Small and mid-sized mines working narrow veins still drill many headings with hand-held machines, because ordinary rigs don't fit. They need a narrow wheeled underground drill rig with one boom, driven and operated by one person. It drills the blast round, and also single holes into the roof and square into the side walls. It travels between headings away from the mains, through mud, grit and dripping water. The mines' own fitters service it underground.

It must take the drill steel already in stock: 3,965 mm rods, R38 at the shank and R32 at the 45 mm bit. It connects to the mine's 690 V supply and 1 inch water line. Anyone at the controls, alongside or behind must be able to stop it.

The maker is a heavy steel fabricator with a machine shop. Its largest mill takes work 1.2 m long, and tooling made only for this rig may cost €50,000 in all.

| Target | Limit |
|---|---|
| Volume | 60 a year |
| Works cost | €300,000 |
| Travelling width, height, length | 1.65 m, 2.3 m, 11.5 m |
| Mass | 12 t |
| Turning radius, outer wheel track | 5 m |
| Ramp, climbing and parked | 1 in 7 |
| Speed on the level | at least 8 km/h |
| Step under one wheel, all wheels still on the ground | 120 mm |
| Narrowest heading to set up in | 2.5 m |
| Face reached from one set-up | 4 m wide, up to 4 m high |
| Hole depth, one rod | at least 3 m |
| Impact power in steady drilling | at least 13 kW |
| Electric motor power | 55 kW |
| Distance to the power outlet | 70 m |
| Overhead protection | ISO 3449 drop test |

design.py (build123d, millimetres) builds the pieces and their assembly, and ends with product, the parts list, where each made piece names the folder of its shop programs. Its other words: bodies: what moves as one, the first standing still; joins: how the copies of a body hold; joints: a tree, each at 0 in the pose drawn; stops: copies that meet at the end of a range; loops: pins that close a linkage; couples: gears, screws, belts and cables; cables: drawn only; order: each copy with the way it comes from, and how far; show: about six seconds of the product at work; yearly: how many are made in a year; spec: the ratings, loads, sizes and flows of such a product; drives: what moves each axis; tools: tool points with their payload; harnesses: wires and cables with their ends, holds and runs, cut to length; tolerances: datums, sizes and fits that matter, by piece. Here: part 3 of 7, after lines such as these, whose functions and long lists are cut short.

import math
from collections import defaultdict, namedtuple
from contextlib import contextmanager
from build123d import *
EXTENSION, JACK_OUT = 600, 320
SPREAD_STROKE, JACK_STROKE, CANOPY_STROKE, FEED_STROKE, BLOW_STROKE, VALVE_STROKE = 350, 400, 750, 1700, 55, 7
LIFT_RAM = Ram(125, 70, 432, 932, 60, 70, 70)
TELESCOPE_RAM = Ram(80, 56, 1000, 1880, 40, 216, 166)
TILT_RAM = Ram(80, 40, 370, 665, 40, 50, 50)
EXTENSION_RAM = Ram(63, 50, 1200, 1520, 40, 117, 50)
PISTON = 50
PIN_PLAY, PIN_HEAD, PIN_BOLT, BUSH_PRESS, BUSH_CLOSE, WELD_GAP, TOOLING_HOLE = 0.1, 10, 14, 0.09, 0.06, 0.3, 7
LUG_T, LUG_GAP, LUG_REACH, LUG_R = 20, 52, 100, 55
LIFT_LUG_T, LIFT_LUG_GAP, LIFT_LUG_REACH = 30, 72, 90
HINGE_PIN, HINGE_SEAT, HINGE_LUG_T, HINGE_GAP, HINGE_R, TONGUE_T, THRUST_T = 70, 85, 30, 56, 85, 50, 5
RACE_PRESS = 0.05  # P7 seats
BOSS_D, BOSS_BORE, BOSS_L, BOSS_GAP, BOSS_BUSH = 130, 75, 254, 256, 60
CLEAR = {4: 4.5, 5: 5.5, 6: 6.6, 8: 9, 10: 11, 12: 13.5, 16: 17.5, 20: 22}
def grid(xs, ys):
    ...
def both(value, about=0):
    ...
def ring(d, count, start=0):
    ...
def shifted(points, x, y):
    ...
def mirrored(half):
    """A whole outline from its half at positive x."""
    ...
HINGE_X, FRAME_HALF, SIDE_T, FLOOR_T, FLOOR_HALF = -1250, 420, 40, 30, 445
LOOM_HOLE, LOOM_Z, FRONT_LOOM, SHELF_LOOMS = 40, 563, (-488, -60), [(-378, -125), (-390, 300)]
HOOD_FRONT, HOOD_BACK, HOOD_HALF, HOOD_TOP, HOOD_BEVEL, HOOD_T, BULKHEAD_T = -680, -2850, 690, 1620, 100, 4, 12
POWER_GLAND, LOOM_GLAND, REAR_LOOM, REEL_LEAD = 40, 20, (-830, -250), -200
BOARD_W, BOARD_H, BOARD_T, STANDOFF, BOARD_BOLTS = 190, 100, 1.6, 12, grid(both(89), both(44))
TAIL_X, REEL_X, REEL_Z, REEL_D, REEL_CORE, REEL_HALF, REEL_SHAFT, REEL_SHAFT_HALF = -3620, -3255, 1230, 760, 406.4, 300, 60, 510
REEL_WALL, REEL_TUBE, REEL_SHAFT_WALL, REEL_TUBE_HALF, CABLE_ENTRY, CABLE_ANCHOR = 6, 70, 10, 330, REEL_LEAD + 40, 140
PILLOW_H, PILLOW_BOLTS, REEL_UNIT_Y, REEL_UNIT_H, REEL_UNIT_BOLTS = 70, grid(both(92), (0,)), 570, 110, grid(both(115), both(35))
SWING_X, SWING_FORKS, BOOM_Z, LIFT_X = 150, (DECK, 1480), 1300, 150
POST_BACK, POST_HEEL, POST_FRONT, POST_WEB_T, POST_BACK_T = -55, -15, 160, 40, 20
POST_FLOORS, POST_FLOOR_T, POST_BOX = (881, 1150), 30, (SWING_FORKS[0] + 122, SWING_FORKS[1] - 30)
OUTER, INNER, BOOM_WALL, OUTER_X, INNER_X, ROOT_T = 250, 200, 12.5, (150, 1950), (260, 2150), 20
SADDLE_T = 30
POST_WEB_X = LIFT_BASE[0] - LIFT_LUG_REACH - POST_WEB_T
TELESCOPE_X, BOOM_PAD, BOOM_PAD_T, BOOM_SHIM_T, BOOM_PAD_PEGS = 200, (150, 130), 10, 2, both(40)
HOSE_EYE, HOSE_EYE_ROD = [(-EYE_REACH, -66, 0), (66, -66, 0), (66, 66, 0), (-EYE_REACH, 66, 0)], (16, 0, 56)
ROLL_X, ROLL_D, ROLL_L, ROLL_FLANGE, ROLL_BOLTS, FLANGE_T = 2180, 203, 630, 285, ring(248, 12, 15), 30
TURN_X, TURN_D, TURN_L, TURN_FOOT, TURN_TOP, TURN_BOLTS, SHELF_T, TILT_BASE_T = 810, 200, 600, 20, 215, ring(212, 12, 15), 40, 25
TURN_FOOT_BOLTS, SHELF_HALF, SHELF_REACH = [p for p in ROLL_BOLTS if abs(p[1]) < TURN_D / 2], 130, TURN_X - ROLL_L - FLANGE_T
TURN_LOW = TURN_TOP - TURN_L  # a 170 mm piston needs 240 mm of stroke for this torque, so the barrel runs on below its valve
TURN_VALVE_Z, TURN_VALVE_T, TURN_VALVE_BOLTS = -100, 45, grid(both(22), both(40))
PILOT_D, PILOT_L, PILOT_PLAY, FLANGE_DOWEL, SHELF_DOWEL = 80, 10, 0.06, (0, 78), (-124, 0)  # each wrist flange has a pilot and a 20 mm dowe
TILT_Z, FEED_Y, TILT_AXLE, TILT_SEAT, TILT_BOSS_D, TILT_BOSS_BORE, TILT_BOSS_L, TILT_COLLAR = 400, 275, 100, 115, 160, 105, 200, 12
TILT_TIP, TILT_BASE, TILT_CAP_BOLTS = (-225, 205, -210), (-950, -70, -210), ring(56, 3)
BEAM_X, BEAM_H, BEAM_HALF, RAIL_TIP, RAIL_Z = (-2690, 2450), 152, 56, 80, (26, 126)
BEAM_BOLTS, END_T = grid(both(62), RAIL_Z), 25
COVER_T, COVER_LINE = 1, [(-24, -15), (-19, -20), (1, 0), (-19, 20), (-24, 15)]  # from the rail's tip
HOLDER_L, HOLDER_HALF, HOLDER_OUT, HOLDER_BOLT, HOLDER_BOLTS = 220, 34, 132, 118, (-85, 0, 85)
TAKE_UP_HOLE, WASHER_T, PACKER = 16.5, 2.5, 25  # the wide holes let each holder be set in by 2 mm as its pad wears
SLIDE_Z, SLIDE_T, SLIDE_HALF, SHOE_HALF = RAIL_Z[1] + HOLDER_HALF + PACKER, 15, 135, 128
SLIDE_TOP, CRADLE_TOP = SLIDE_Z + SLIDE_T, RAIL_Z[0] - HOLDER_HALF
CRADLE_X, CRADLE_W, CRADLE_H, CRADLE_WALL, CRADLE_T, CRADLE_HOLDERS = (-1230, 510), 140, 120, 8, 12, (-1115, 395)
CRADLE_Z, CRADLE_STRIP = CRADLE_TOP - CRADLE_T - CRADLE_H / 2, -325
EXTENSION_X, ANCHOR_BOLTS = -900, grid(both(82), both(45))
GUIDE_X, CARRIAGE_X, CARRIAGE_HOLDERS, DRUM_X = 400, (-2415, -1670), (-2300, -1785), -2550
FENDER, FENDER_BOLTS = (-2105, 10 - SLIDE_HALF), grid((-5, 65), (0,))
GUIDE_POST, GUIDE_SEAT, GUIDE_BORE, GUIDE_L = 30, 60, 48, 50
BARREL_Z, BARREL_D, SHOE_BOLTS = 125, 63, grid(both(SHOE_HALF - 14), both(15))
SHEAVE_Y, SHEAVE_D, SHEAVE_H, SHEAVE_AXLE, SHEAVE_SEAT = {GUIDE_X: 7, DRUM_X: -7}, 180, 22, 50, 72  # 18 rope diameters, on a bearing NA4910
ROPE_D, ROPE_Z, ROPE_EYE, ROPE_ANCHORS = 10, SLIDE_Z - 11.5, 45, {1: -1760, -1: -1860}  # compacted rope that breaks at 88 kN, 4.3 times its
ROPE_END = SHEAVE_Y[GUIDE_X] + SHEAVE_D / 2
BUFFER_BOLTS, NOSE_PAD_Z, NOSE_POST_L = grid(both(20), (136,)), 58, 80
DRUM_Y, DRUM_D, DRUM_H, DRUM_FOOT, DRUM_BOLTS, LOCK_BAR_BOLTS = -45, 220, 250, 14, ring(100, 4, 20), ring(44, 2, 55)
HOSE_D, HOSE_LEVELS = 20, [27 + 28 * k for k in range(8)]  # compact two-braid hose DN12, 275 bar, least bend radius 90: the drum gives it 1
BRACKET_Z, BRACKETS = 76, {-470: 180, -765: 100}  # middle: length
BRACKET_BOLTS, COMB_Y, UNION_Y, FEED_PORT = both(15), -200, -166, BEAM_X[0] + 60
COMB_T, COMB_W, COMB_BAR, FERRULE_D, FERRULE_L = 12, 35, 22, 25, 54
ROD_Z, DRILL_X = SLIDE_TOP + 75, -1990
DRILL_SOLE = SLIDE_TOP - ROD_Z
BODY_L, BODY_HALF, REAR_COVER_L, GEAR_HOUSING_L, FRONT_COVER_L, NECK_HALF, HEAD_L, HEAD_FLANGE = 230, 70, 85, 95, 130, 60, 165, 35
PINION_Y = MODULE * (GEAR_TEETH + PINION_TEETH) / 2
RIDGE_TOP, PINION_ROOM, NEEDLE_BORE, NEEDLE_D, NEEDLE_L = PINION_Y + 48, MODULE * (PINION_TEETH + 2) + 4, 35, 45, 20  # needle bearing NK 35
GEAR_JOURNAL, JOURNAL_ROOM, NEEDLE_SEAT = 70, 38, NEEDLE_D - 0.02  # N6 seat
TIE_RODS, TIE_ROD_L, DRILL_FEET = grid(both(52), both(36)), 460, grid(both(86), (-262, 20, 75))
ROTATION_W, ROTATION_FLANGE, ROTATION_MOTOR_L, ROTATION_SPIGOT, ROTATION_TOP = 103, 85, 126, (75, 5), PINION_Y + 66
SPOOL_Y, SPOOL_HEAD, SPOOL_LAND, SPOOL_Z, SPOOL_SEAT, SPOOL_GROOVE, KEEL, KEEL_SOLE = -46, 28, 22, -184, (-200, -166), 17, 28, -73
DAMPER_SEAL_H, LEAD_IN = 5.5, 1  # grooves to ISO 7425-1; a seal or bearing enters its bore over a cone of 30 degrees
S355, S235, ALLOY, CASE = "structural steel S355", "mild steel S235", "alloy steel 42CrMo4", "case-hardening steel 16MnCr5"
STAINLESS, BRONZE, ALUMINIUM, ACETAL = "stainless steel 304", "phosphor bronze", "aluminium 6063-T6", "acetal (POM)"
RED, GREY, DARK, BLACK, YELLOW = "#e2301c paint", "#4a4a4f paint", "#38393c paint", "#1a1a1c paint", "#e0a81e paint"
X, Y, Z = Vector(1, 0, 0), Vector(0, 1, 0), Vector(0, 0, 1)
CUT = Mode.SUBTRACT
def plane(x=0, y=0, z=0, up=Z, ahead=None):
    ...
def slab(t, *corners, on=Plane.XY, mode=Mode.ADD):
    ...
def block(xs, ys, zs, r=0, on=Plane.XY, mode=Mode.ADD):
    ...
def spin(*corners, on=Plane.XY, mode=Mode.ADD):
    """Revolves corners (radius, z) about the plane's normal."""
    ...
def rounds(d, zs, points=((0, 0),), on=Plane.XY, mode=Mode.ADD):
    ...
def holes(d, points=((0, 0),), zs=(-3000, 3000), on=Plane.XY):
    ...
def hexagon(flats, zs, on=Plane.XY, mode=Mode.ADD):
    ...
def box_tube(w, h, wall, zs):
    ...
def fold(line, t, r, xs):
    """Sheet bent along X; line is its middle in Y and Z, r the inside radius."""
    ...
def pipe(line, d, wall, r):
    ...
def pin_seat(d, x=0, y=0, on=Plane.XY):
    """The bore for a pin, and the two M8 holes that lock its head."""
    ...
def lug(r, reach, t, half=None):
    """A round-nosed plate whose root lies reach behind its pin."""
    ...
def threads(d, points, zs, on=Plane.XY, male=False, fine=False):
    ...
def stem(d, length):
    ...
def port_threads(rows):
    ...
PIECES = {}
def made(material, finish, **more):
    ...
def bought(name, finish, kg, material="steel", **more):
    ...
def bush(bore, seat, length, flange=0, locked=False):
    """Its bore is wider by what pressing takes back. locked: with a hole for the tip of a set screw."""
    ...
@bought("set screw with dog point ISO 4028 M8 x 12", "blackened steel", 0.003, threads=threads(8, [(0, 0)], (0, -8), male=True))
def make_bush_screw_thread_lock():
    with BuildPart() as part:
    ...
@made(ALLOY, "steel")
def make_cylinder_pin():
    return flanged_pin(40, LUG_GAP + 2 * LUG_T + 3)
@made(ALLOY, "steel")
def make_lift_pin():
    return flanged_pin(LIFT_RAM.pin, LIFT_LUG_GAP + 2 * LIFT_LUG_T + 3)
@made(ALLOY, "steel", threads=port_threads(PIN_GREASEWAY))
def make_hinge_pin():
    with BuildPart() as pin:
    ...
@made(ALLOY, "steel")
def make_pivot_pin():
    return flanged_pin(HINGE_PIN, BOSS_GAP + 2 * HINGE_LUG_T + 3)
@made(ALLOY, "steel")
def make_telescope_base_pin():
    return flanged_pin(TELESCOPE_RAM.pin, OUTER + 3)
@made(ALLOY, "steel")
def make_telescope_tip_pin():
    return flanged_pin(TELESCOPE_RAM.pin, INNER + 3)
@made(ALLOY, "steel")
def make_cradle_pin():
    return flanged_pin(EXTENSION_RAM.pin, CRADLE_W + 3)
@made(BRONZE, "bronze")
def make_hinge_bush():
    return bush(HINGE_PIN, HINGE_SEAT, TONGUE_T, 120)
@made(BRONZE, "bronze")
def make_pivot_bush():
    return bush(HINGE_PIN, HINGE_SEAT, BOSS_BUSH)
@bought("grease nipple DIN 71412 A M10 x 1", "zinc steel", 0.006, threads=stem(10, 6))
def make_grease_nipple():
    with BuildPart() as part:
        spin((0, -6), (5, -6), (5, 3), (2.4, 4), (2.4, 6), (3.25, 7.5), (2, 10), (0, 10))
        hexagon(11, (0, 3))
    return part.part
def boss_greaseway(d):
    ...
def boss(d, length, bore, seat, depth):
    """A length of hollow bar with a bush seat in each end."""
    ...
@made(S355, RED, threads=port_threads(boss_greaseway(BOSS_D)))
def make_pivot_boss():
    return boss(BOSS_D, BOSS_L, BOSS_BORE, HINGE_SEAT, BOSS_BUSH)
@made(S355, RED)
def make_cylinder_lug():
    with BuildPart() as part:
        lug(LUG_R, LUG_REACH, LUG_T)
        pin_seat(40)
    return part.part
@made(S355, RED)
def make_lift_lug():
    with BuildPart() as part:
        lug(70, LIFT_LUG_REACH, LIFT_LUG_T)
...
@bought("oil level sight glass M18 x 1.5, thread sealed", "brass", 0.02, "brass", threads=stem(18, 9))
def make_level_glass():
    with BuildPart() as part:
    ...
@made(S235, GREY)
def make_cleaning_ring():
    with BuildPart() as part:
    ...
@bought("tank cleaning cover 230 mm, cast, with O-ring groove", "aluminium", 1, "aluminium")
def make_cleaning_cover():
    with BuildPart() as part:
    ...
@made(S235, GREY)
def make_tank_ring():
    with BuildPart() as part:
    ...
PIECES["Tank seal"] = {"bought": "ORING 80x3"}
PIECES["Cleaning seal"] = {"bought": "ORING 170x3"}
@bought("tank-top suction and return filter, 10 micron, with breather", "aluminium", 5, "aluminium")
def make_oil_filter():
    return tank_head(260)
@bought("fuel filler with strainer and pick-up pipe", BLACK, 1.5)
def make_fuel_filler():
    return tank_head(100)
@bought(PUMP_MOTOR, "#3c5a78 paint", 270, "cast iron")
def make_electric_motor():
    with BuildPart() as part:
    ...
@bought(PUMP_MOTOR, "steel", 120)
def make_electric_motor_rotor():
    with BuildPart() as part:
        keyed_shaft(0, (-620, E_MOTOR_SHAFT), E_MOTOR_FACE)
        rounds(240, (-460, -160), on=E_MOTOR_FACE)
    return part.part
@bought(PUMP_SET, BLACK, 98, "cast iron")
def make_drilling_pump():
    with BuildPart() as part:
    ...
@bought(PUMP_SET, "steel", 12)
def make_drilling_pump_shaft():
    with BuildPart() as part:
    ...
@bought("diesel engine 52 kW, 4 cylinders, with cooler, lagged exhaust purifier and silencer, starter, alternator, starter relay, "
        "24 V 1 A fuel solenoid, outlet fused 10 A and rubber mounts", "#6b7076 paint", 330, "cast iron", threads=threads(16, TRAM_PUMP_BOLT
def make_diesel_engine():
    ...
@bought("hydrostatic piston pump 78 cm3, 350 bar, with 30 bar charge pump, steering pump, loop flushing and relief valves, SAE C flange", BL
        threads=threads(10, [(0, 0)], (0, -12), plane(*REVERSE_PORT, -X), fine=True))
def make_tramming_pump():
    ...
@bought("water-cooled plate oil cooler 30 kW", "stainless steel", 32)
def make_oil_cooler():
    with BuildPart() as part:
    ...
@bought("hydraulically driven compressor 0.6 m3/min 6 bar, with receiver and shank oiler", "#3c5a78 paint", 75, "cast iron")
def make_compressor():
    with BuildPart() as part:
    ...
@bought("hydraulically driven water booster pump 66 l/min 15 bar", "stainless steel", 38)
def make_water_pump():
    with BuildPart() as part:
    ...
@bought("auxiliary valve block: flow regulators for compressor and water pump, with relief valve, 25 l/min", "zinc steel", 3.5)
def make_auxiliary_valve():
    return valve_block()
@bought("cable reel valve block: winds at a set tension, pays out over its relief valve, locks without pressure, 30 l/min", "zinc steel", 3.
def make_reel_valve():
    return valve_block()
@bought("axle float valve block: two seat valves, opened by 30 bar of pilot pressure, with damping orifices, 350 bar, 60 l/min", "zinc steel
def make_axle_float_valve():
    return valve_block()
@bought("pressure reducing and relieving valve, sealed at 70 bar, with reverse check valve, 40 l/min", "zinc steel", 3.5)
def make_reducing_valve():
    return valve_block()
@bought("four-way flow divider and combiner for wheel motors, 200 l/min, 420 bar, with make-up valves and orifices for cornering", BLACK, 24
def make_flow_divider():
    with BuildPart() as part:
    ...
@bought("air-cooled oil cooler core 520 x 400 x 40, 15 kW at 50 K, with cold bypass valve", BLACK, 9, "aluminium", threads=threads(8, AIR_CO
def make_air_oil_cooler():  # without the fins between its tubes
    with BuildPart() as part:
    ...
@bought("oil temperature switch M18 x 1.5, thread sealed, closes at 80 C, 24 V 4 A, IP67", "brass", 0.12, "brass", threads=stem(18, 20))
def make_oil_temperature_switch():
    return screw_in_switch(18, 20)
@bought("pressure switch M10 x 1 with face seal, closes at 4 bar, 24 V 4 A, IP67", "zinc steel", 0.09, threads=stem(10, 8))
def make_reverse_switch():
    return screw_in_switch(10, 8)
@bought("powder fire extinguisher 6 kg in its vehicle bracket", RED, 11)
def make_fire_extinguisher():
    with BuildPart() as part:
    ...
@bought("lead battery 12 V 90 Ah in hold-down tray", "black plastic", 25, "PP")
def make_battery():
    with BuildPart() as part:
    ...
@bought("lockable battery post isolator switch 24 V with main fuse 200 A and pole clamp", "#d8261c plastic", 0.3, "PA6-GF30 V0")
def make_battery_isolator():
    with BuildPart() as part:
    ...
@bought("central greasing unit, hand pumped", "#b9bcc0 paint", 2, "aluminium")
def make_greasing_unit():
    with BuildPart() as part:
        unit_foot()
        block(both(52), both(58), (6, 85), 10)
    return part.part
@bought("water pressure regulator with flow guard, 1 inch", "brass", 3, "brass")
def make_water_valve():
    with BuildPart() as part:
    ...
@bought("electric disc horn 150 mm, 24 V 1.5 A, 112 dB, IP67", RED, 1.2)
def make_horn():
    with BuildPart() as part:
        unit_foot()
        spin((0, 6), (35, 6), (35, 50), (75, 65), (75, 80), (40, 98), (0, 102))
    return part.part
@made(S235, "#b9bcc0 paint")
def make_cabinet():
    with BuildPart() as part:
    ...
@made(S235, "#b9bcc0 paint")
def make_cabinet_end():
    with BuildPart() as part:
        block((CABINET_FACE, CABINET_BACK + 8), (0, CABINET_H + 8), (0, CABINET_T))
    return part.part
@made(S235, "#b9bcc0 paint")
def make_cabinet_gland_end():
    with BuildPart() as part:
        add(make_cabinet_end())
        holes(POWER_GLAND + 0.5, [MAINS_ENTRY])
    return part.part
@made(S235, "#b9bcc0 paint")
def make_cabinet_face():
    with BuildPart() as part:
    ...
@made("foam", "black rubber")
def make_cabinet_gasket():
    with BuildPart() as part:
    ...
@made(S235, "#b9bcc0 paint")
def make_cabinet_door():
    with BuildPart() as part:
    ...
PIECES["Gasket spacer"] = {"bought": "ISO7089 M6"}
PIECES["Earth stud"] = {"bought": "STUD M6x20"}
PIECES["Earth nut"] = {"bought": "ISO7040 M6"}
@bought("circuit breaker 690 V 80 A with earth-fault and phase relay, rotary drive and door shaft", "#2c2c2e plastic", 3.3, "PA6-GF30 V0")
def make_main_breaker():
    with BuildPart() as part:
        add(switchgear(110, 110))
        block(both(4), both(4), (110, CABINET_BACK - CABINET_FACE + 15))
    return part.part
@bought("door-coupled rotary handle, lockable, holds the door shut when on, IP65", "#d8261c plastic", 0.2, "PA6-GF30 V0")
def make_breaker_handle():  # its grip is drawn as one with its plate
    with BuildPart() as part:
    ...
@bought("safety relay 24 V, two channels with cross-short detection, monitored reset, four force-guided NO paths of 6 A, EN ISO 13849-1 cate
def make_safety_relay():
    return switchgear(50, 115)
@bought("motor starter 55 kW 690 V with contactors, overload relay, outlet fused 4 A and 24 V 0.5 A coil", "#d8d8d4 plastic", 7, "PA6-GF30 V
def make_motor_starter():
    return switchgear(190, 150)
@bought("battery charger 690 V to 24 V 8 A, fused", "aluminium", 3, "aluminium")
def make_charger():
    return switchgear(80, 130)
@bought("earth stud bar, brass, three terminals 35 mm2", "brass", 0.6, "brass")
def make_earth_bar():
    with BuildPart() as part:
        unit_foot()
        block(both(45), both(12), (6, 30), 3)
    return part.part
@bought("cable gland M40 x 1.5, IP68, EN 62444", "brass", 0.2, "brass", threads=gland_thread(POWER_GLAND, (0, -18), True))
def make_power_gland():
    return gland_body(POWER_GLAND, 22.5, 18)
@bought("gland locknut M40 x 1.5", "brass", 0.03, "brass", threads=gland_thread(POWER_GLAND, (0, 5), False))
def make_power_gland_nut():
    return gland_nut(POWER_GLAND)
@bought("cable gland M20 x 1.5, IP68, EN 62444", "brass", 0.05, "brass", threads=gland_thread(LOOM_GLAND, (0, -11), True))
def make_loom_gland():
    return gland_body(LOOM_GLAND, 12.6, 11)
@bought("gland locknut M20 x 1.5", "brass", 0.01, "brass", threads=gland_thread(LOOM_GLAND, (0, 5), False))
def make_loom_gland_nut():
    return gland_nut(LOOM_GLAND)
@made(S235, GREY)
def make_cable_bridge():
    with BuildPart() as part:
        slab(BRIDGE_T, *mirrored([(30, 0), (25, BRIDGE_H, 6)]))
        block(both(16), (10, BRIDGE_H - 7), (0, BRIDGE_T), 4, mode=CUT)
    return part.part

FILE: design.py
@bought("split cable grommet 40 x 10", "black rubber", 0.02, "rubber EPDM")
def make_grommet():
    with BuildPart() as part:
        spin((5, -10), (LOOM_HOLE / 2 - 1, -10), (LOOM_HOLE / 2 + 0.2, -8), (LOOM_HOLE / 2 + 0.2, 0), (25, 0), (25, 4, 2), (5, 4))
    return part.part


STANDOFF_SHANK = 4.2
PIECES["Standoff"] = {"bought": f"STANDOFF M3x{STANDOFF}"}


def make_standoff():
    with BuildPart() as part:
        rounds(STANDOFF_SHANK, (0, STANDOFF))
        holes(3)
    return part.part


@made("FR4", "green")
def make_relay_board():
    with BuildPart() as part:
        block(both(BOARD_W / 2), both(BOARD_H / 2), (0, BOARD_T))
        holes(3.2, BOARD_BOLTS)
    return part.part


# ================================================================ cable reel

@made(S235, RED)
def make_reel_core():
    with BuildPart() as part:
        rounds(REEL_CORE, both(REEL_HALF))
        holes(REEL_CORE - 2 * REEL_WALL)
        holes(50, [(0, CABLE_ENTRY)], (0, REEL_CORE), Plane.YZ)
    return part.part


@made(S235, RED)
def make_reel_flange():
    with BuildPart() as part:
        rounds(REEL_D, (0, 8))
        holes(REEL_TUBE + WELD_GAP)
        holes(110, ring(590, 8))
        holes(120, ring(250, 2))
    return part.part

@made(S355, RED)
def make_reel_shaft():
    with BuildPart() as part:
        rounds(REEL_TUBE, both(REEL_TUBE_HALF))
        holes(REEL_TUBE - 2 * REEL_SHAFT_WALL)
        holes(36, [(0, REEL_LEAD)], (0, REEL_TUBE), Plane.YZ)
    return part.part


@made(S355, "steel")
def make_reel_journal():
    """Welded into each end of the shaft; its seat is h7 for the pillow block's insert."""
    r, bore, spigot, shoulder = REEL_SHAFT / 2 - 0.01, REEL_SHAFT / 2 - REEL_SHAFT_WALL, REEL_TUBE / 2 - REEL_SHAFT_WALL - 0.5, FRAME_HALF - SIDE_T / 2 - 25.1
    with BuildPart() as part:
        spin((bore, REEL_TUBE_HALF - 15), (spigot, REEL_TUBE_HALF - 15), (spigot, REEL_TUBE_HALF), (REEL_TUBE / 2, REEL_TUBE_HALF), (REEL_TUBE / 2, shoulder),
             (r, shoulder), (r, REEL_SHAFT_HALF - 1), (r - 1, REEL_SHAFT_HALF), (bore, REEL_SHAFT_HALF))
        holes(12, [(0, REEL_SHAFT_HALF - 25)], on=Plane.YZ)
    return part.part


@made(S235, RED)
def make_cable_anchor():
    """A chord inside the core, whose gland grips the cable's inner end."""
    with BuildPart() as part:
        block(both(math.sqrt((REEL_CORE / 2 - REEL_WALL) ** 2 - (CABLE_ANCHOR + 8) ** 2)), both(45), (0, 8))
        holes(POWER_GLAND + 0.5)
    return part.part


@made(S355, GREY)
def make_reel_shelf():
    with BuildPart() as part:
        block(both(140), (FRAME_HALF - REEL_UNIT_Y, 70), (0, 15), 10)
        holes(10, REEL_UNIT_BOLTS)
    return part.part


@bought("pillow block bearing UCP212", DARK, 5, "cast iron")
def make_pillow_block():
    with BuildPart() as part:
        block(both(120), both(32), (0, 25), 15)
        rounds(136, both(25), [(0, PILLOW_H)], Plane.XZ)
        holes(REEL_SHAFT + 0.05, [(0, PILLOW_H)], on=Plane.XZ)
        holes(CLEAR[16], PILLOW_BOLTS)
    return part.part


REEL_AXIS = plane(0, -REEL_UNIT_Y, REEL_UNIT_H, Y)
REEL_MOTOR = "hydraulic orbital motor 200 cm3, 140 bar, foot mounted, with sleeve coupling"
SLIP_RING = "slip ring 4 x 100 A 690 V, IP65, foot mounted, with a 24 V last-turns switch and its bypass key"


def reel_unit(d):
    with BuildPart() as case:
        block(both(132), both(50), (0, 10), 10)
        block(both(45), both(45), (10, REEL_UNIT_H))
        spin((0, REEL_SHAFT_HALF + 12), (d / 2, REEL_SHAFT_HALF + 12), (d / 2, HOOD_HALF, 12), (0, HOOD_HALF), on=REEL_AXIS)
        holes(40.1, zs=(REEL_SHAFT_HALF, 620), on=REEL_AXIS)
        holes(80.2, zs=(559.9, 620.1), on=REEL_AXIS)
        holes(CLEAR[10], REEL_UNIT_BOLTS)
    return case.part


def reel_rotor():
    with BuildPart() as rotor:
        rounds(84, (REEL_SHAFT_HALF - 50, REEL_SHAFT_HALF + 10), on=REEL_AXIS)
        rounds(40, (REEL_SHAFT_HALF, 620), on=REEL_AXIS)
        rounds(80, (560, 620), on=REEL_AXIS)
        holes(REEL_SHAFT + 0.05, zs=(0, REEL_SHAFT_HALF), on=REEL_AXIS)
        rounds(REEL_SHAFT - 2 * REEL_SHAFT_WALL - 1, (REEL_SHAFT_HALF - 50, REEL_SHAFT_HALF), on=REEL_AXIS)
        holes(12, [(REEL_SHAFT_HALF - 25 - REEL_UNIT_Y, REEL_UNIT_H)], on=Plane.YZ)
    return rotor.part


@bought(REEL_MOTOR, BLACK, 11)
def make_reel_motor_case():
    return reel_unit(120)


@bought(REEL_MOTOR, "steel", 3)
def make_reel_motor_shaft():
    return reel_rotor()


@bought(SLIP_RING, "#b9bcc0 paint", 9)
def make_slip_ring_case():
    return reel_unit(190)


@bought(SLIP_RING, "brass", 4)
def make_slip_ring_rotor():
    return reel_rotor()


@bought("mine trailing cable 4 x 25 mm2, 80 m, wound", "#d9b020 rubber", 160, "rubber CR")  # without its free end and mine plug
def make_trailing_cable():
    with BuildPart() as part:
        turns = range(-REEL_HALF + 3, REEL_HALF - 33, 33)
        spin((REEL_CORE / 2, turns[0]), *(p for z in turns for p in ((295, z), (308, z + 9), (308, z + 24))), (295, turns[-1] + 33), (REEL_CORE / 2, turns[-1] + 33))
    return part.part


@made(S355, RED)
def make_post_cheek():
    with BuildPart() as part:
        low, high = SWING_FORKS[0] + 20, SWING_FORKS[1] + 100
        slab(HINGE_LUG_T, (POST_HEEL, low), (POST_FRONT, low), (POST_FRONT, BOOM_Z - 320, 200), (LIFT_X + 100, BOOM_Z - 60, 100), (LIFT_X + 100, BOOM_Z + 60, 100),
             (POST_FRONT, high), (POST_HEEL, high), (POST_HEEL, POST_BOX[1], 20), (POST_BACK, POST_BOX[1]), (POST_BACK, POST_BOX[0]), (POST_HEEL, POST_BOX[0], 20))
        pin_seat(HINGE_PIN, LIFT_X, BOOM_Z)
        holes(TOOLING_HOLE, grid((60, 140), both(100, BOOM_Z)))
    return part.part


@made(S355, RED)
def make_post_tongue():
    with BuildPart() as part:
        half, back = BOSS_GAP / 2, ring(2 * HINGE_R, 12)[5::2][:2]
        slab(TONGUE_T, (POST_HEEL, -half), (POST_FRONT - 10, -half), (POST_FRONT - 10, half), (POST_HEEL, half), *back)
        rounds(2 * HINGE_R, (0, TONGUE_T))
        holes(TOOLING_HOLE, grid((45, 85), both(100)))
        holes(HINGE_SEAT)
    return part.part


@made(S355, RED)
def make_post_web():
    with BuildPart() as part:
        block(both(BOSS_GAP / 2), (SWING_FORKS[0] + HINGE_LUG_T + THRUST_T + TONGUE_T, POST_FLOORS[1] + POST_FLOOR_T), (0, POST_WEB_T))
    return part.part


@made(S355, RED)
def make_post_back():
    with BuildPart() as part:
        block(both(BOSS_GAP / 2), POST_BOX, (0, POST_BACK_T))
    return part.part


@made(S355, RED)
def make_post_floor():
    """One closes each end of the box; the hole vents and drains it."""
    with BuildPart() as part:
        block((POST_BACK + POST_BACK_T, POST_WEB_X), both(BOSS_GAP / 2), (0, POST_FLOOR_T))
        holes(9)
    return part.part


@made(S355, RED)
def make_post_guard():
    with BuildPart() as part:
        slab(10, (0, 0), (125, 0, 10), (125, 215, 25), (0, 215))
        for z in (20, 85, 150):
            block((18, 107), (z, z + 48), (0, 10), 10, mode=CUT)
    return part.part


@made(S355, RED)
def make_boom_cheek():
    with BuildPart() as part:
        lug(95, OUTER_X[0] - ROOT_T, 25, 120)
        holes(BOSS_D + WELD_GAP)
    return part.part


@made(S355, RED)
def make_boom_root_plate():
    with BuildPart() as part:
        block(both(OUTER / 2), both(OUTER / 2 + 10), (0, ROOT_T), 10)
        holes(60, [(0, 75)])
    return part.part


def pad_pegs(z):
    for wall in (Plane.YZ, Plane.XZ):
        holes(16, grid((0,), (z + offset for offset in BOOM_PAD_PEGS)), on=wall)


@made(S355, RED)
def make_outer_boom_tube():
    with BuildPart() as part:
        box_tube(OUTER, OUTER, BOOM_WALL, OUTER_X)
        pin_seat(TELESCOPE_RAM.pin, 0, TELESCOPE_X, Plane.YZ)
        pad_pegs(OUTER_X[1] - BOOM_PAD[0] / 2 - 25)
    return part.part


@made(S355, RED)
def make_boom_saddle():
    with BuildPart() as part:
        block((-110, 330), both(OUTER / 2 - 2 * BOOM_WALL), (0, SADDLE_T), 50)
    return part.part


@made(S355, RED)
def make_boom_lug():
    with BuildPart() as part:
        slab(LIFT_LUG_T, (-LIFT_LUG_REACH, -70), (70, -70, 65), (70, 40, 70), (-70, 290), (-LIFT_LUG_REACH, 290))
        pin_seat(LIFT_RAM.pin)
    return part.part


@made(S355, RED)
def make_boom_collar():
    with BuildPart() as part:
        block(both(OUTER / 2 + 22), both(OUTER / 2 + 22), (0, 20), 40)
        block(both((OUTER + WELD_GAP) / 2), both((OUTER + WELD_GAP) / 2), (0, 20), 2 * BOOM_WALL, mode=CUT)
    return part.part


@made(S235, RED)
def make_hose_eye():
    with BuildPart() as part:
        pipe(HOSE_EYE, *HOSE_EYE_ROD)
    return part.part


@made(S355, RED)
def make_hose_eye_foot():
    with BuildPart() as part:
        block(both(16), both(84), (0, 8), 12)
        holes(HOSE_EYE_ROD[0] + WELD_GAP, grid((0,), both(HOSE_EYE[-1][1])))
    return part.part


@made(S355, RED)
def make_telescope_cheek():  # a pair centres the cylinder's eye; each is ground to suit the tube before welding
    with BuildPart() as part:
        rounds(52, (0, OUTER / 2 - BOOM_WALL - TELESCOPE_RAM.base_width / 2 - 0.5))
        holes(TELESCOPE_RAM.pin + 1)
    return part.part


@made(S355, RED)
def make_inner_boom_tube():
    with BuildPart() as part:
        box_tube(INNER, INNER, BOOM_WALL, INNER_X)
        pin_seat(TELESCOPE_RAM.pin, 0, TELESCOPE_X + TELESCOPE_RAM.closed, Plane.YZ)
        pad_pegs(INNER_X[0] + BOOM_PAD[0] / 2)
    return part.part


@made(ACETAL, "white plastic")
def make_boom_pad():
    return pad(BOOM_PAD, BOOM_PAD_T, BOOM_PAD_PEGS, 16)


@made(STAINLESS, "stainless steel")
def make_boom_shim():
    """Drawn for tubes at their nominal size; 0.5 to 5 thick are chosen on assembly, and as the pads wear."""
    return pad(BOOM_PAD, BOOM_SHIM_T, BOOM_PAD_PEGS, 16)


def flange_seat():
    """The bore for an actuator's pilot and the reamed hole for its dowel, both cut after welding."""
    holes(PILOT_D)
    holes(20, [FLANGE_DOWEL])
    holes(TOOLING_HOLE, ring(150, 4, 45))


def flange_pilot(face):
    """An actuator's side of that joint; face: Z outward."""
    spin((0, 0), ((PILOT_D - PILOT_PLAY) / 2, 0), ((PILOT_D - PILOT_PLAY) / 2, PILOT_L - 1), (PILOT_D / 2 - 1, PILOT_L), (0, PILOT_L), on=face)
    holes(20.03, [FLANGE_DOWEL], (-16, 0), face)


@made(S355, RED)
def make_boom_flange():
    with BuildPart() as part:
        rounds(ROLL_FLANGE + 5, (0, FLANGE_T))
        holes(16, ROLL_BOLTS)
        flange_seat()
    return part.part


# ================================================================ wrist

ROLL_ACTUATOR = "helical hydraulic rotary actuator 10200 N m at 207 bar, 360 degrees, with bearings and counterbalance valve"
TURN_ACTUATOR = "helical hydraulic rotary actuator 9000 N m at 207 bar, holding 18000 N m, 360 degrees, with bearings and middle flange"
TURN_PAD = plane(TURN_D / 2 - 6, 0, TURN_VALVE_Z, X)
OCTAGON = ring(ROLL_FLANGE / math.cos(math.pi / 8), 8, 22.5)


@bought(ROLL_ACTUATOR, RED, 62)
def make_roll_actuator_shaft():
    with BuildPart() as part:
        rounds(ROLL_FLANGE, (0, FLANGE_T))
        rounds(120, (FLANGE_T, ROLL_L - 40))
        for z in (70, ROLL_L - 100):
            rounds(170, (z, z + 60))
        block((-185, -138), both(18), (0, FLANGE_T), 4)  # it is fed through its standing shaft
        block((-190, -146), both(45), (0, 90), 5)
        holes(CLEAR[16], ROLL_BOLTS)
        flange_pilot(plane(up=-Z, ahead=-X))
    return part.part


@bought(ROLL_ACTUATOR, RED, 88)
def make_roll_actuator_housing():
    with BuildPart() as part:
        rounds(ROLL_D, (FLANGE_T + 2, ROLL_L))
        slab(FLANGE_T, *OCTAGON, on=Plane.XY.offset(ROLL_L - FLANGE_T))
        flange_pilot(plane(z=ROLL_L))
        holes(120.1, zs=(0, ROLL_L - 40))
        for z in (70, ROLL_L - 100):
            holes(170.1, zs=(z - 0.1, z + 60.1))
        holes(165, zs=(160, ROLL_L - 130))
        holes(CLEAR[16], ROLL_BOLTS, (ROLL_L - FLANGE_T, ROLL_L))
    return part.part


@made(S355, RED)
def make_wrist_plate():
    half = ROLL_FLANGE / 2
    with BuildPart() as part:
        slab(FLANGE_T, *OCTAGON[-2:], *OCTAGON[:2], (-half, half, 20), (-half, -half, 20))
        holes(16, ROLL_BOLTS)
        flange_seat()
    return part.part


@made(S355, RED)
def make_wrist_shelf():
    with BuildPart() as part:
        lug(ROLL_FLANGE / 2 + 5, SHELF_REACH, SHELF_T, SHELF_HALF + 5)
        holes(TURN_D)
        holes(CLEAR[20], TURN_FOOT_BOLTS)
        holes(20, [SHELF_DOWEL])
        holes(TOOLING_HOLE, grid(both(40), both(122)))
    return part.part


@made(S355, RED)
def make_wrist_gusset():
    """A web under each edge of the shelf, on past the turn axis."""
    with BuildPart() as part:
        slab(LUG_T, (25, 0), (SHELF_REACH + 65, 0), (SHELF_REACH + 65, -25), (SHELF_REACH, -75), (40, -115), (0, -115), (0, -25))
    return part.part


@bought(TURN_ACTUATOR, RED, 84, threads=threads(20, TURN_FOOT_BOLTS, (TURN_FOOT, TURN_FOOT + 32)) + threads(8, TURN_VALVE_BOLTS, (0, -12), TURN_PAD))
def make_turn_actuator_housing():
    with BuildPart() as part:
        r, low, top = (TURN_D - 2 * PILOT_PLAY) / 2, TURN_FOOT - SHELF_T, TURN_TOP - FLANGE_T - 2
        spin((0, TURN_LOW), (r - 1, TURN_LOW, 12), (r - 1, low), (r, low + 10), (r, TURN_FOOT), (ROLL_FLANGE / 2, TURN_FOOT),
             (ROLL_FLANGE / 2, TURN_FOOT + 32), (r - 1, TURN_FOOT + 32), (r - 1, TURN_FOOT + 75), (88, TURN_FOOT + 90), (88, top), (0, top))
        block((80, 132), both(36), (TURN_FOOT + 36, TURN_FOOT + 74), 10)
        block(both(40), both(58), (0, 10), on=TURN_PAD, mode=CUT)
        holes(100.1, zs=(TURN_LOW + 30, top))
        for z in (TURN_LOW + 40, top - 55):
            holes(150.1, zs=(z - 0.1, z + 40.1))
        holes(20, TURN_FOOT_BOLTS, (TURN_FOOT, TURN_FOOT + 32))
        holes(20.03, [SHELF_DOWEL], (TURN_FOOT, TURN_FOOT + 16))
        holes(8, TURN_VALVE_BOLTS, (0, -12), TURN_PAD)
    return part.part


@bought("double counterbalance valve, flange mounted, with face seals, 40 l/min, 350 bar", RED, 3.6)
def make_turn_valve():
    with BuildPart() as part:
        block(both(52), both(55), (0, TURN_VALVE_T), 20)
        rounds(44, (TURN_VALVE_T, TURN_VALVE_T + 8))
        hexagon(24, both(66), plane(z=TURN_VALVE_T / 2, up=X))
        holes(CLEAR[8], TURN_VALVE_BOLTS)
    return part.part


@bought(TURN_ACTUATOR, RED, 54)
def make_turn_actuator_shaft():
    with BuildPart() as part:
        top = TURN_TOP - FLANGE_T - 2
        rounds(100, (TURN_LOW + 32, TURN_TOP))
        for z in (TURN_LOW + 40, top - 55):
            rounds(150, (z, z + 40))
        rounds(244, (TURN_TOP - FLANGE_T, TURN_TOP))
        holes(CLEAR[16], TURN_BOLTS)
        flange_pilot(plane(z=TURN_TOP))
    return part.part


TILT_SOLE = TILT_Z - TURN_TOP - TILT_BASE_T


@made(S355, RED)
def make_tilt_base():
    with BuildPart() as part:
        block((-165, 135), both(130), (0, TILT_BASE_T), 25)
        holes(16, TURN_BOLTS)
        flange_seat()
    return part.part


@made(S355, RED)
def make_tilt_arm():
    with BuildPart() as part:
        x, y, _ = TILT_TIP
        slab(LUG_T, (125, TILT_SOLE), (100, -105, 90), (-70, -105, 90), (x - 52, 110, 50), (x - 52, y + 50, 48), (x + 52, y + 50, 48), (x + 52, TILT_SOLE))
        holes(TILT_BOSS_D + WELD_GAP)
        holes(TOOLING_HOLE, [(-140, 85), (85, 105), (-70, 120), (15, -88)])
        pin_seat(TILT_RAM.pin, x, y)
    return part.part


@made(S355, RED)
def make_tilt_upright():
    with BuildPart() as part:
        slab(LUG_T, *mirrored([(125, TILT_SOLE), (100, -105, 90)]))
        holes(TILT_BOSS_D + WELD_GAP)
    return part.part


@made(S355, RED)
def make_tilt_rib():
    with BuildPart() as part:
        slab(12, (0, 0), (18, 0), (18, 30), (6, 62), (0, 62))
    return part.part


@made(S355, RED, threads=port_threads(boss_greaseway(TILT_BOSS_D)))
def make_tilt_boss():
    return boss(TILT_BOSS_D, TILT_BOSS_L, TILT_BOSS_BORE, TILT_SEAT, BOSS_BUSH + 2)


@made(BRONZE, "bronze")
def make_tilt_bush():
    return bush(TILT_AXLE, TILT_SEAT, BOSS_BUSH, 136)


TILT_AXLE_L = TILT_COLLAR + TILT_BOSS_L + 2 * THRUST_T + 0.4


@made(S355, "steel")
def make_tilt_axle():
    with BuildPart() as part:
        r = (TILT_AXLE - PIN_PLAY) / 2
        spin((0, 0), (66, 0), (66, TILT_COLLAR), (r, TILT_COLLAR), (r, TILT_AXLE_L - 3), (r - 1.5, TILT_AXLE_L), (0, TILT_AXLE_L))
        holes(16, TILT_CAP_BOLTS, (TILT_AXLE_L - 40, TILT_AXLE_L))
    return part.part


@made(S355, RED)
def make_tilt_cap():
    with BuildPart() as part:
        spin((0, 0), (68, 0), (68, 12), (65, 15), (0, 15))
        holes(CLEAR[16], TILT_CAP_BOLTS)
    return part.part


# ================================================================ cradle and feed

def holder_bolts(*middles):
    return grid([x + offset for x in middles for offset in HOLDER_BOLTS], both(HOLDER_BOLT))


@made(S355, RED)
def make_cradle_tube():
    with BuildPart() as part:
        box_tube(CRADLE_W, CRADLE_H, CRADLE_WALL, CRADLE_X)
        pin_seat(EXTENSION_RAM.pin, on=plane(0, 0, EXTENSION_X, X, Z))
    return part.part


@made(S355, RED)
def make_cradle_plate():
    with BuildPart() as part:
        (back, front), pad, waist = CRADLE_X, HOLDER_L + 10, CRADLE_W / 2 - 5
        slab(CRADLE_T, (back, -SLIDE_HALF, 8), (back + pad, -SLIDE_HALF, 8), (back + pad, -waist, 20), (front - pad, -waist, 20), (front - pad, -SLIDE_HALF, 8),
             (front, -SLIDE_HALF, 8), (front, SLIDE_HALF, 8), (front - pad, SLIDE_HALF, 8), (front - pad, waist, 20), (CRADLE_STRIP, waist, 20),
             (CRADLE_STRIP, SLIDE_HALF, 8), (back, SLIDE_HALF, 8))
        holes(TAKE_UP_HOLE, holder_bolts(*CRADLE_HOLDERS))
        holes(CLEAR[12], grid(range(-945, CRADLE_STRIP - 20, 85), (HOLDER_BOLT,)))
    return part.part


@made(S355, RED)
def make_tilt_anchor():
    with BuildPart() as part:
        low, side = CRADLE_Z - CRADLE_H / 2, -CRADLE_W / 2
        slab(LUG_T, (50, low), (side, low, 16), (side, CRADLE_Z + 40), (side - 30, CRADLE_Z + 40), (TILT_BASE[1] - 68, low, 20),
             (TILT_BASE[1] - 68, TILT_BASE[2] - 62, 15),
             (TILT_BASE[1] + 70, TILT_BASE[2] - 62, 15), (50, low - 25))
    return part.part


@made(S355, RED)
def make_tilt_gusset():  # behind the tilt anchor, in line with the cylinder
    with BuildPart() as part:
        slab(LUG_T, (0, CRADLE_Z + 40), (-150, CRADLE_Z + 40), (-150, CRADLE_Z - 45), (-20, TILT_BASE[2] - 55), (0, TILT_BASE[2] - 55))
    return part.part


def rail(z):
    """A V rail, with the two grooves that take its cover's lips."""
    flank = [(-24, -26), (-20.2, -20.2), (-25, -15.4), (-23.6, -14), (-18.8, -18.8)]
    return shifted([*flank, (-1.2, -1.2), (-1.2, 1.2), *((x, -y) for x, y in reversed(flank))], RAIL_TIP, z)


BEAM_SECTION = mirrored([*rail(RAIL_Z[0]), *rail(RAIL_Z[1]), (49, BEAM_H), (49, 99), (36, 86), (36, 58)])
BEAM_VOID = mirrored([(34, 7), (34, 51)])
PAD_SECTION = shifted([(y, x) for x, y in mirrored([(0, 2), (18, -16), (22, -12), (4, 6), (8, 16)])], RAIL_TIP, 0)
HOLDER_SECTION = shifted([(y, x) for x, y in mirrored([(8, 16), (4, 6), (23, -13), (HOLDER_HALF, -13), (HOLDER_HALF, HOLDER_OUT - RAIL_TIP - 3),
                                                      (HOLDER_HALF - 3, HOLDER_OUT - RAIL_TIP)])], RAIL_TIP, 0)
ANCHOR_X = EXTENSION_X + EXTENSION_RAM.closed + EXTENSION
COVER_L = (BEAM_X[1] - BEAM_X[0]) / 4  # four lengths to a rail


@made(ALUMINIUM, "aluminium")
def make_feed_beam():
    with BuildPart() as part:
        on = Plane.XY.offset(BEAM_X[0])
        slab(BEAM_X[1] - BEAM_X[0], *BEAM_SECTION, on=on)
        slab(BEAM_X[1] - BEAM_X[0], *BEAM_VOID, on=on, mode=CUT)
        for end in BEAM_X:
            holes(12, BEAM_BOLTS, both(40, end))
        holes(12, [(y, ANCHOR_X + x) for x, y in ANCHOR_BOLTS], (0, -36), Plane.XZ)
        holes(10, [(BRACKET_Z, x + offset) for x in BRACKETS for offset in BRACKET_BOLTS], (0, -RAIL_TIP), Plane.YZ)
        holes(25, [(BRACKET_Z, FEED_PORT)], (0, -RAIL_TIP), Plane.YZ)
    return part.part


@made(STAINLESS, "stainless steel")
def make_rail_cover():
    with BuildPart() as part:
        fold(COVER_LINE, COVER_T, 1, both(COVER_L / 2 - 0.1))
    return part.part


@made(ALUMINIUM, "aluminium")
def make_slide_holder():
    with BuildPart() as part:
        slab(HOLDER_L, *HOLDER_SECTION, on=Plane.XY.offset(-HOLDER_L / 2))
        holes(12, grid((HOLDER_BOLT,), HOLDER_BOLTS), on=Plane.XZ)
        holes(6, [(0, 42)], (RAIL_TIP, HOLDER_OUT), Plane.YZ)
    return part.part


@made(ACETAL, "black plastic")
def make_slide_pad():
    with BuildPart() as part:
        slab(HOLDER_L, *PAD_SECTION, on=Plane.XY.offset(-HOLDER_L / 2))
        holes(6.2, [(0, 42)], (RAIL_TIP + 6, HOLDER_OUT), Plane.YZ)
    return part.part


@made(ALUMINIUM, "aluminium")
def make_holder_packer():  # lifts a slide over its sheave and keeps the rope in the groove
    with BuildPart() as part:
        block(both(PACKER / 2), both(PACKER / 2), both(HOLDER_L / 2))
        holes(CLEAR[12], grid((0,), HOLDER_BOLTS), on=Plane.XZ)
    return part.part

PIECES["Holder washer"] = {"bought": "ISO7089 M12"}


def make_holder_washer():
    with BuildPart() as part:
        rounds(24, (0, WASHER_T))
        holes(13)
    return part.part


@made(S355, RED)
def make_extension_anchor():
    with BuildPart() as part:
        block(both(100), both(60), (0, SLIDE_T), 10)
        holes(CLEAR[12], ANCHOR_BOLTS)
    return part.part


@made(S355, RED)
def make_extension_lug():
    with BuildPart() as part:
        lug(LUG_R, -CRADLE_Z - SLIDE_T, LUG_T)
        pin_seat(EXTENSION_RAM.pin)
    return part.part


@made(S355, RED)
def make_rear_end_plate():
    with BuildPart() as part:
        half = RAIL_TIP + 4
        slab(END_T, (-half, 0, 12), (half, 0, 12), (half, 70, 40), (ROPE_END + 25, 120, 30), (ROPE_END + 25, SLIDE_TOP, 20), (-half, SLIDE_TOP, 12))
        holes(16, [(ROPE_END, ROPE_Z)])
        holes(CLEAR[12], BEAM_BOLTS)
        holes(CLEAR[20], [(0, BARREL_Z)])
    return part.part


@made(S355, RED)
def make_front_guide_plate():
    with BuildPart() as part:
        half, ear = RAIL_TIP + 6, -ROPE_END - 20
        slab(END_T, (half, 0, 12), (half, BEAM_H + 5, 20), (62, ROD_Z - 45, 40), (62, ROD_Z + 62, 55), (-62, ROD_Z + 62, 55), (-62, ROD_Z - 25, 20),
             (ear, ROPE_Z + 50, 10), (ear, ROPE_Z - 35, 20), (-half, 80, 30), (-half, 0, 12))
        holes(CLEAR[12], BEAM_BOLTS + BUFFER_BOLTS)
        holes(16, [(-ROPE_END, ROPE_Z)])
        holes(85, [(0, ROD_Z)])
    return part.part


@made(S355, RED)
def make_nose_finger():
    """Guards the rope tensioner's stud."""
    with BuildPart() as part:
        slab(15, (0, 0), (62, 0, 4), (62, 12, 4), (0, 24))
    return part.part


@made(S355, RED)
def make_nose_post():  # sets the pad 65 mm ahead of the guide sleeve
    with BuildPart() as part:
        spin((0, 0), (35, 0), (35, NOSE_POST_L - 25), (55, NOSE_POST_L - 10), (55, NOSE_POST_L), (8, NOSE_POST_L), (8, NOSE_POST_L - 36), (0, NOSE_POST_L - 36))
    return part.part


@made(S355, RED)
def make_front_guide_sleeve():
    with BuildPart() as part:
        spin((GUIDE_SEAT / 2 + 1, -10), (42, -10), (42, END_T), (54, END_T), (54, 55), (46, 62), (44, 96), (40, 100), (26, 100), (26, GUIDE_L + 15),
             (GUIDE_SEAT / 2, GUIDE_L + 15), (GUIDE_SEAT / 2, -9))
        holes(8, [(0, GUIDE_L / 2 + 15)], (0, GUIDE_SEAT), Plane.YZ)
    return part.part


@made(BRONZE, "bronze")
def make_guide_bush():
    return bush(GUIDE_BORE, GUIDE_SEAT, GUIDE_L, locked=True)


@bought("rubber buffer 125 x 60 with M16 stud", "black rubber", 1.3, "rubber NR", threads=threads(16, [(0, 0)], (0, -22), male=True))
def make_nose_pad():
    with BuildPart() as part:
        spin((0, -22), (8, -22), (8, 0), (62.5, 0), (58, 60, 12), (0, 60))
    return part.part


@bought("swivel rope tensioner M16 x 80, swaged on 10 mm wire rope", BLACK, 0.3, threads=threads(16, [(0, 0)], (-25, 55), male=True))
def make_rope_tensioner():
    with BuildPart() as part:
        rounds(16, (-25, 55))
        hexagon(19, (-45, -25))
        rounds(18, (-110, -45))
    return part.part


@bought("rubber end buffer 150 x 94 on its steel back, two M12", "black rubber", 1.2, threads=threads(12, BUFFER_BOLTS, (0, -30), Plane.YZ))
def make_channel_buffer():
    with BuildPart() as part:
        slab(40, (0, -47), (0, 47), (-150, 47, 30), (-150, -47, 30), on=Plane.XY.offset(BEAM_H - 42))
        rounds(22, (BEAM_H - 2, BEAM_H + 6), [(-95, 0)])
        holes(12, BUFFER_BOLTS, (0, -30), Plane.YZ)
    return part.part


FEED_RAM = f"hydraulic feed cylinder 50/36 x {FEED_STROKE}, 210 bar, fed through the rod, with load holding valve and a sheave trunnion at each end"
BARREL_TAPS = [p for x in SHEAVE_Y for p in shifted(SHOE_BOLTS, x, 0)]
BARREL_AXIS, BARREL_MOUTH, SHOE_TOP = plane(0, 0, BARREL_Z, X), DRUM_X - 60, 2 * ROPE_Z - SLIDE_Z


@bought(FEED_RAM, RED, 36, threads=threads(12, BARREL_TAPS, (SLIDE_Z, SLIDE_Z - 30)))
def make_feed_barrel():
    with BuildPart() as part:
        rounds(BARREL_D, (BARREL_MOUTH, GUIDE_X + 60), on=BARREL_AXIS)
        for x, y in SHEAVE_Y.items():
            block(both(SHOE_HALF, x), both(34), (BARREL_Z, SLIDE_Z), 6)
            block(both(SHOE_HALF - 28, x), both(35), (SHOE_TOP, SLIDE_Z), mode=CUT)
            rounds(SHEAVE_AXLE, (SHOE_TOP, SLIDE_Z - 0.5), [(x, y)])
        holes(12, BARREL_TAPS, (SLIDE_Z, SLIDE_Z - 30))
        holes(40, zs=(BEAM_X[0], BARREL_MOUTH), on=BARREL_AXIS)
        holes(36.1, zs=(BARREL_MOUTH, BARREL_MOUTH + 100), on=BARREL_AXIS)
        holes(50, zs=(BARREL_MOUTH + 100, BARREL_MOUTH + 100 + PISTON + FEED_STROKE), on=BARREL_AXIS)
    return part.part


@bought(FEED_RAM, "chrome", 12, threads=threads(20, [(0, 0)], (BEAM_X[0], BEAM_X[0] + 40), BARREL_AXIS))
def make_feed_rod():
    with BuildPart() as part:
        piston = BARREL_MOUTH + 100 + FEED_STROKE
        rounds(36, (BEAM_X[0], piston), on=BARREL_AXIS)
        rounds(49.9, (piston, piston + PISTON), on=BARREL_AXIS)
        holes(20, zs=(BEAM_X[0], BEAM_X[0] + 40), on=BARREL_AXIS)
    return part.part


@made(ALLOY, "blackened steel")
def make_sheave():
    with BuildPart() as part:
        rim, pitch, groove = SHEAVE_D / 2 + 6, SHEAVE_D / 2 + 0.3, ROPE_D / 2 + 0.3
        rounds(2 * rim, both(SHEAVE_H / 2))
        holes(SHEAVE_SEAT - RACE_PRESS)
        Torus(pitch, groove, mode=CUT)
        spin((pitch, -groove), (pitch, groove), (rim + 1, groove), (rim + 1, -groove), mode=CUT)
    return part.part


SHEAVE_BEARING = "sealed needle roller bearing NA4910-2RS, 50 x 72 x 23"


@bought(SHEAVE_BEARING, "steel", 0.12)
def make_sheave_bearing_inner():
    with BuildPart() as part:
        rounds(58, both(SLIDE_Z - ROPE_Z - 0.15))
        holes(SHEAVE_AXLE)
    return part.part


@bought(SHEAVE_BEARING, "steel", 0.16)
def make_sheave_bearing_outer():
    with BuildPart() as part:
        rounds(SHEAVE_SEAT, both(SHEAVE_H / 2))
        holes(58.06)
    return part.part


def slide_holes():
    holes(TAKE_UP_HOLE, holder_bolts(0))
    holes(CLEAR[12], SHOE_BOLTS)


@made(S355, RED)
def make_middle_guide_plate():
    with BuildPart() as part:
        slab(SLIDE_T, (SHOE_HALF, -SLIDE_HALF, 8), (SHOE_HALF, SLIDE_HALF, 8), (-SHOE_HALF, SLIDE_HALF, 8), (-SHOE_HALF, -SLIDE_HALF - 30, 8),
             (-70, -SLIDE_HALF - 30, 20), (-10, -SLIDE_HALF))
        slide_holes()
    return part.part


@made(S355, RED)
def make_middle_guide_post():
    with BuildPart() as part:
        lug(42, ROD_Z - SLIDE_TOP, GUIDE_L, 60)
        holes(GUIDE_SEAT)
        holes(8, [(0, GUIDE_L / 2)], (0, GUIDE_SEAT), Plane.YZ)
    return part.part


@made(S355, RED)
def make_drum_slide():
    with BuildPart() as part:
        block(both(SHOE_HALF), both(SLIDE_HALF), (0, SLIDE_T), 10)
        slide_holes()
    return part.part


@made(S355, "steel")
def make_drum_axle():
    with BuildPart() as part:
        top = DRUM_FOOT + DRUM_H - 24.5
        spin((0, 0), (35, 0), (35, DRUM_FOOT), (24.75, DRUM_FOOT), (24.75, top - 2), (23, top), (8, top), (8, top - 42), (0, top - 42))
    return part.part


@made(ACETAL, "black plastic")
def make_hose_drum():
    with BuildPart() as part:
        spin((25, 0), (DRUM_D / 2, 0), (DRUM_D / 2, DRUM_H), (36, DRUM_H), (36, DRUM_H - 25), (25, DRUM_H - 25))
        with Locations([(0, 0, z) for z in HOSE_LEVELS]):
            Torus(DRUM_D / 2, HOSE_D / 2 + 0.5, mode=CUT)
        holes(10, DRUM_BOLTS, (DRUM_H - 35, DRUM_H))
    return part.part


@made(S355, "zinc steel")
def make_drum_washer():
    with BuildPart() as part:
        rounds(68, (0, 8))
        holes(CLEAR[16])
    return part.part


@made(ACETAL, "black plastic")
def make_drum_cover():
    with BuildPart() as part:
        spin((0, 0), (DRUM_D / 2, 0), (DRUM_D / 2, 10), (DRUM_D / 2 - 10, 15), (0, 15))
        holes(CLEAR[10], DRUM_BOLTS)
        holes(6, LOCK_BAR_BOLTS)
    return part.part


@made(S235, "zinc steel")
def make_drum_lock_bar():
    with BuildPart() as part:
        with BuildSketch():
            SlotCenterPoint((0, 0), Vector(LOCK_BAR_BOLTS[0]) * 1.2, 16)
        extrude(amount=4)
        holes(CLEAR[6], LOCK_BAR_BOLTS)
    return part.part


@made(S355, DARK)
def make_carriage_plate():
    with BuildPart() as part:
        block(CARRIAGE_X, both(SLIDE_HALF), (0, SLIDE_T), 15)
        holes(TAKE_UP_HOLE, holder_bolts(*CARRIAGE_HOLDERS))
        holes(12, [(DRILL_X + z, x) for x, z in DRILL_FEET])
        holes(8, shifted(FENDER_BOLTS, *FENDER))
    return part.part


@made(S235, RED)
def make_carriage_fender():
    with BuildPart() as part:
        block(both(85), (-18, 12), (0, 8), 8)
        holes(CLEAR[8], FENDER_BOLTS)
    return part.part


@made(S355, DARK)
def make_rope_anchor():
    with BuildPart() as part:
        block(both(19), (-18, SLIDE_Z - ROPE_Z), (0, END_T))
        holes(16)
    return part.part


@bought("swivel rope terminal M16, swaged on 10 mm wire rope, thread lock", "zinc steel", 0.09, threads=threads(16, [(0, 0)], (0, -END_T), male=True))
def make_rope_terminal():
    with BuildPart() as part:
        rounds(16, (-END_T, 0))
        rounds(20, (0, 3))
        hexagon(17, (0, 26))
    return part.part


@made(S355, RED)
def make_bracket_foot():
    with BuildPart() as part:
        block(both(7.5), both(13), both(50))
        holes(CLEAR[10], grid((0,), BRACKET_BOLTS), on=Plane.YZ)
    return part.part


def bracket_plate(length, reach):
    root = -BEAM_HALF - 15
    with BuildPart() as part:
        slab(10, *mirrored([(28, root - 60, 4), (28, root), (length / 2, root, 4), (length / 2, -reach, 8)]))
    return part.part


@made(S355, RED)
def make_hose_bracket():
    return bracket_plate(max(BRACKETS.values()), 205)


@made(S355, RED)
def make_union_bracket():
    return bracket_plate(min(BRACKETS.values()), 212)


COMB_FOOT = BRACKET_Z + 5
COMB_LEVELS = [SLIDE_TOP + DRUM_FOOT + z for z in HOSE_LEVELS]
COMB_SCREWS = COMB_LEVELS[0] - 18, COMB_LEVELS[-1] + 18
COMB_LOW, COMB_TOP = COMB_SCREWS[0] - 8, COMB_SCREWS[1] + 12


def comb_seats(y, screw):
    """Half of each hose's seat along the split at y, and the two screw holes across it."""
    holes(HOSE_D, grid((y,), COMB_LEVELS))
    holes(screw, grid(COMB_SCREWS, (COMB_T / 2,)), on=Plane.YZ)


@made(S355, RED)
def make_hose_comb():
    with BuildPart() as part:
        slab(COMB_T, (-145, COMB_FOOT), (COMB_Y, COMB_LOW), (COMB_Y, COMB_TOP), (COMB_Y - COMB_W, COMB_TOP), (COMB_Y - COMB_W, COMB_LOW - 50), (-200, COMB_FOOT))
        comb_seats(COMB_Y, CLEAR[6])
    return part.part


@made(S355, GREY)
def make_comb_bar():
    """The loose half of a comb: with it off, made-up hoses are laid in from the side, and a coupling lifts out to take two spanners."""
    with BuildPart() as part:
        block((0, COMB_BAR), (COMB_LOW, COMB_TOP - 4), (0, COMB_T))
        comb_seats(0, 6)
    return part.part


@made(S355, RED)
def make_comb_cap():
    with BuildPart() as part:
        slab(6, (-25, -160, 6), (25, -160, 6), (32, -225), (75, -228), (40, -255), (0, -255), (-5, -243), (-25, -243), (-30, -255), (-55, -255), (-50, -205))
    return part.part


@made(S355, GREY)
def make_union_comb():
    """Its split stands half a millimetre open, so that the screws clamp the couplings."""
    with BuildPart() as part:
        split, back = UNION_Y - 0.5, UNION_Y - COMB_W
        slab(COMB_T, (UNION_Y + 16, COMB_FOOT), (split, COMB_LOW), (split, COMB_TOP), (back, COMB_TOP, 4), (back, COMB_LOW), (back - 6, COMB_FOOT))
        comb_seats(UNION_Y, CLEAR[6])
    return part.part


HOSE_ARM_TUBE, HOSE_ARM_WAY = (30, 3, 200), X.rotate(Axis.Z, -14)
HOSE_ARM = [Vector(), X * 140, X * 140 + HOSE_ARM_WAY * 240]
ARM_RING, ARM_MIDDLE, UNION_TAIL = 116, (-68, 70), 18
ARM_UNIONS = shifted(sorted(ring(ARM_RING, len(HOSE_LEVELS), 10), key=lambda p: p[1]), *ARM_MIDDLE)  # 44 apart: room for a 24 mm spanner


@made(S235, RED)
def make_hose_arm():
    with BuildPart() as part:
        pipe(HOSE_ARM, *HOSE_ARM_TUBE)
    return part.part


@made(S355, GREY, threads=threads(20, ARM_UNIONS, (0, 10), fine=True))
def make_union_plate():
    with BuildPart() as part:
        slab(10, (20, -20, 18), (20, 150, 75), (-148, 150, 75), (-148, -20, 75))
        holes(20, ARM_UNIONS)
    return part.part


@bought("bulkhead hose union M20 x 1.5 with swivel nuts and swaged ferrules, DN12 to DN16", "zinc steel", 0.3, threads=stem(20, 14))
def make_hose_union():
    with BuildPart() as part:
        rounds(20, (-14, 0))
        rounds(UNION_TAIL, (-75, -14))
        hexagon(24, (0, 14))
        rounds(27, (14, 80))
        holes(12)
    return part.part


@bought("rubber hose strap 20 x 5 with buckle, cut to length", "black rubber", 0.06, "rubber NBR")
def make_hose_strap():
    with BuildPart() as part:
        inner = ARM_RING + UNION_TAIL - 0.6  # pulled tight
        rounds(inner + 10, (0, 20))
        block(both(14), (inner / 2, inner / 2 + 12), (-2, 22), 3)
        holes(inner)
    return part.part


@bought("straight hose coupling DN12 with clamping neck, swivel nuts and swaged ferrules", "zinc steel", 0.3)
def make_hose_coupling():
    with BuildPart() as part:
        rounds(HOSE_D, (-1, COMB_T + 1))
        for end in (plane(z=COMB_T + 0.2), plane(z=-0.2, up=-Z)):
            hexagon(24, (0, 18), end)
            rounds(FERRULE_D, (18, FERRULE_L), on=end)
        holes(12)
    return part.part


def drill_section(half, feet, motor=False):
    """The housings' outline across the rod: a ridge over the drive bar, or a face for the motor, and feet on the carriage."""
    sole = [(99, DRILL_SOLE), (99, DRILL_SOLE + 22, 3), (half, DRILL_SOLE + 22, 11)] if feet else [(half, DRILL_SOLE + 4, 12)]
    top = [(half, PINION_Y + 18, 20), (18, ROTATION_TOP, 20)] if motor else [(half, 58, 16), (50, 76, 14), (47, RIDGE_TOP, 32)]
    return mirrored([*sole, *top])


def lead_in(d, mouth):
    """mouth: Z out of the bore."""
    depth = LEAD_IN / math.tan(math.radians(30))
    spin((0, 0), (d / 2 + LEAD_IN, 0), (d / 2, -depth), (0, -depth), on=mouth, mode=CUT)


def needle_seat(mouth, depth):
    holes(NEEDLE_SEAT, zs=(-NEEDLE_L - 1, 0), on=mouth)
    holes(JOURNAL_ROOM, zs=(-depth, 0), on=mouth)
    lead_in(NEEDLE_SEAT, mouth)


def keel_port(side, z):
    out = Vector(side, -1, 0).normalized()
    return plane(*(Vector(0, SPOOL_Y, z) + out * KEEL), out, Z)


def side_port(side, z):
    return plane(side * BODY_HALF, 0, z, X * side, Y)
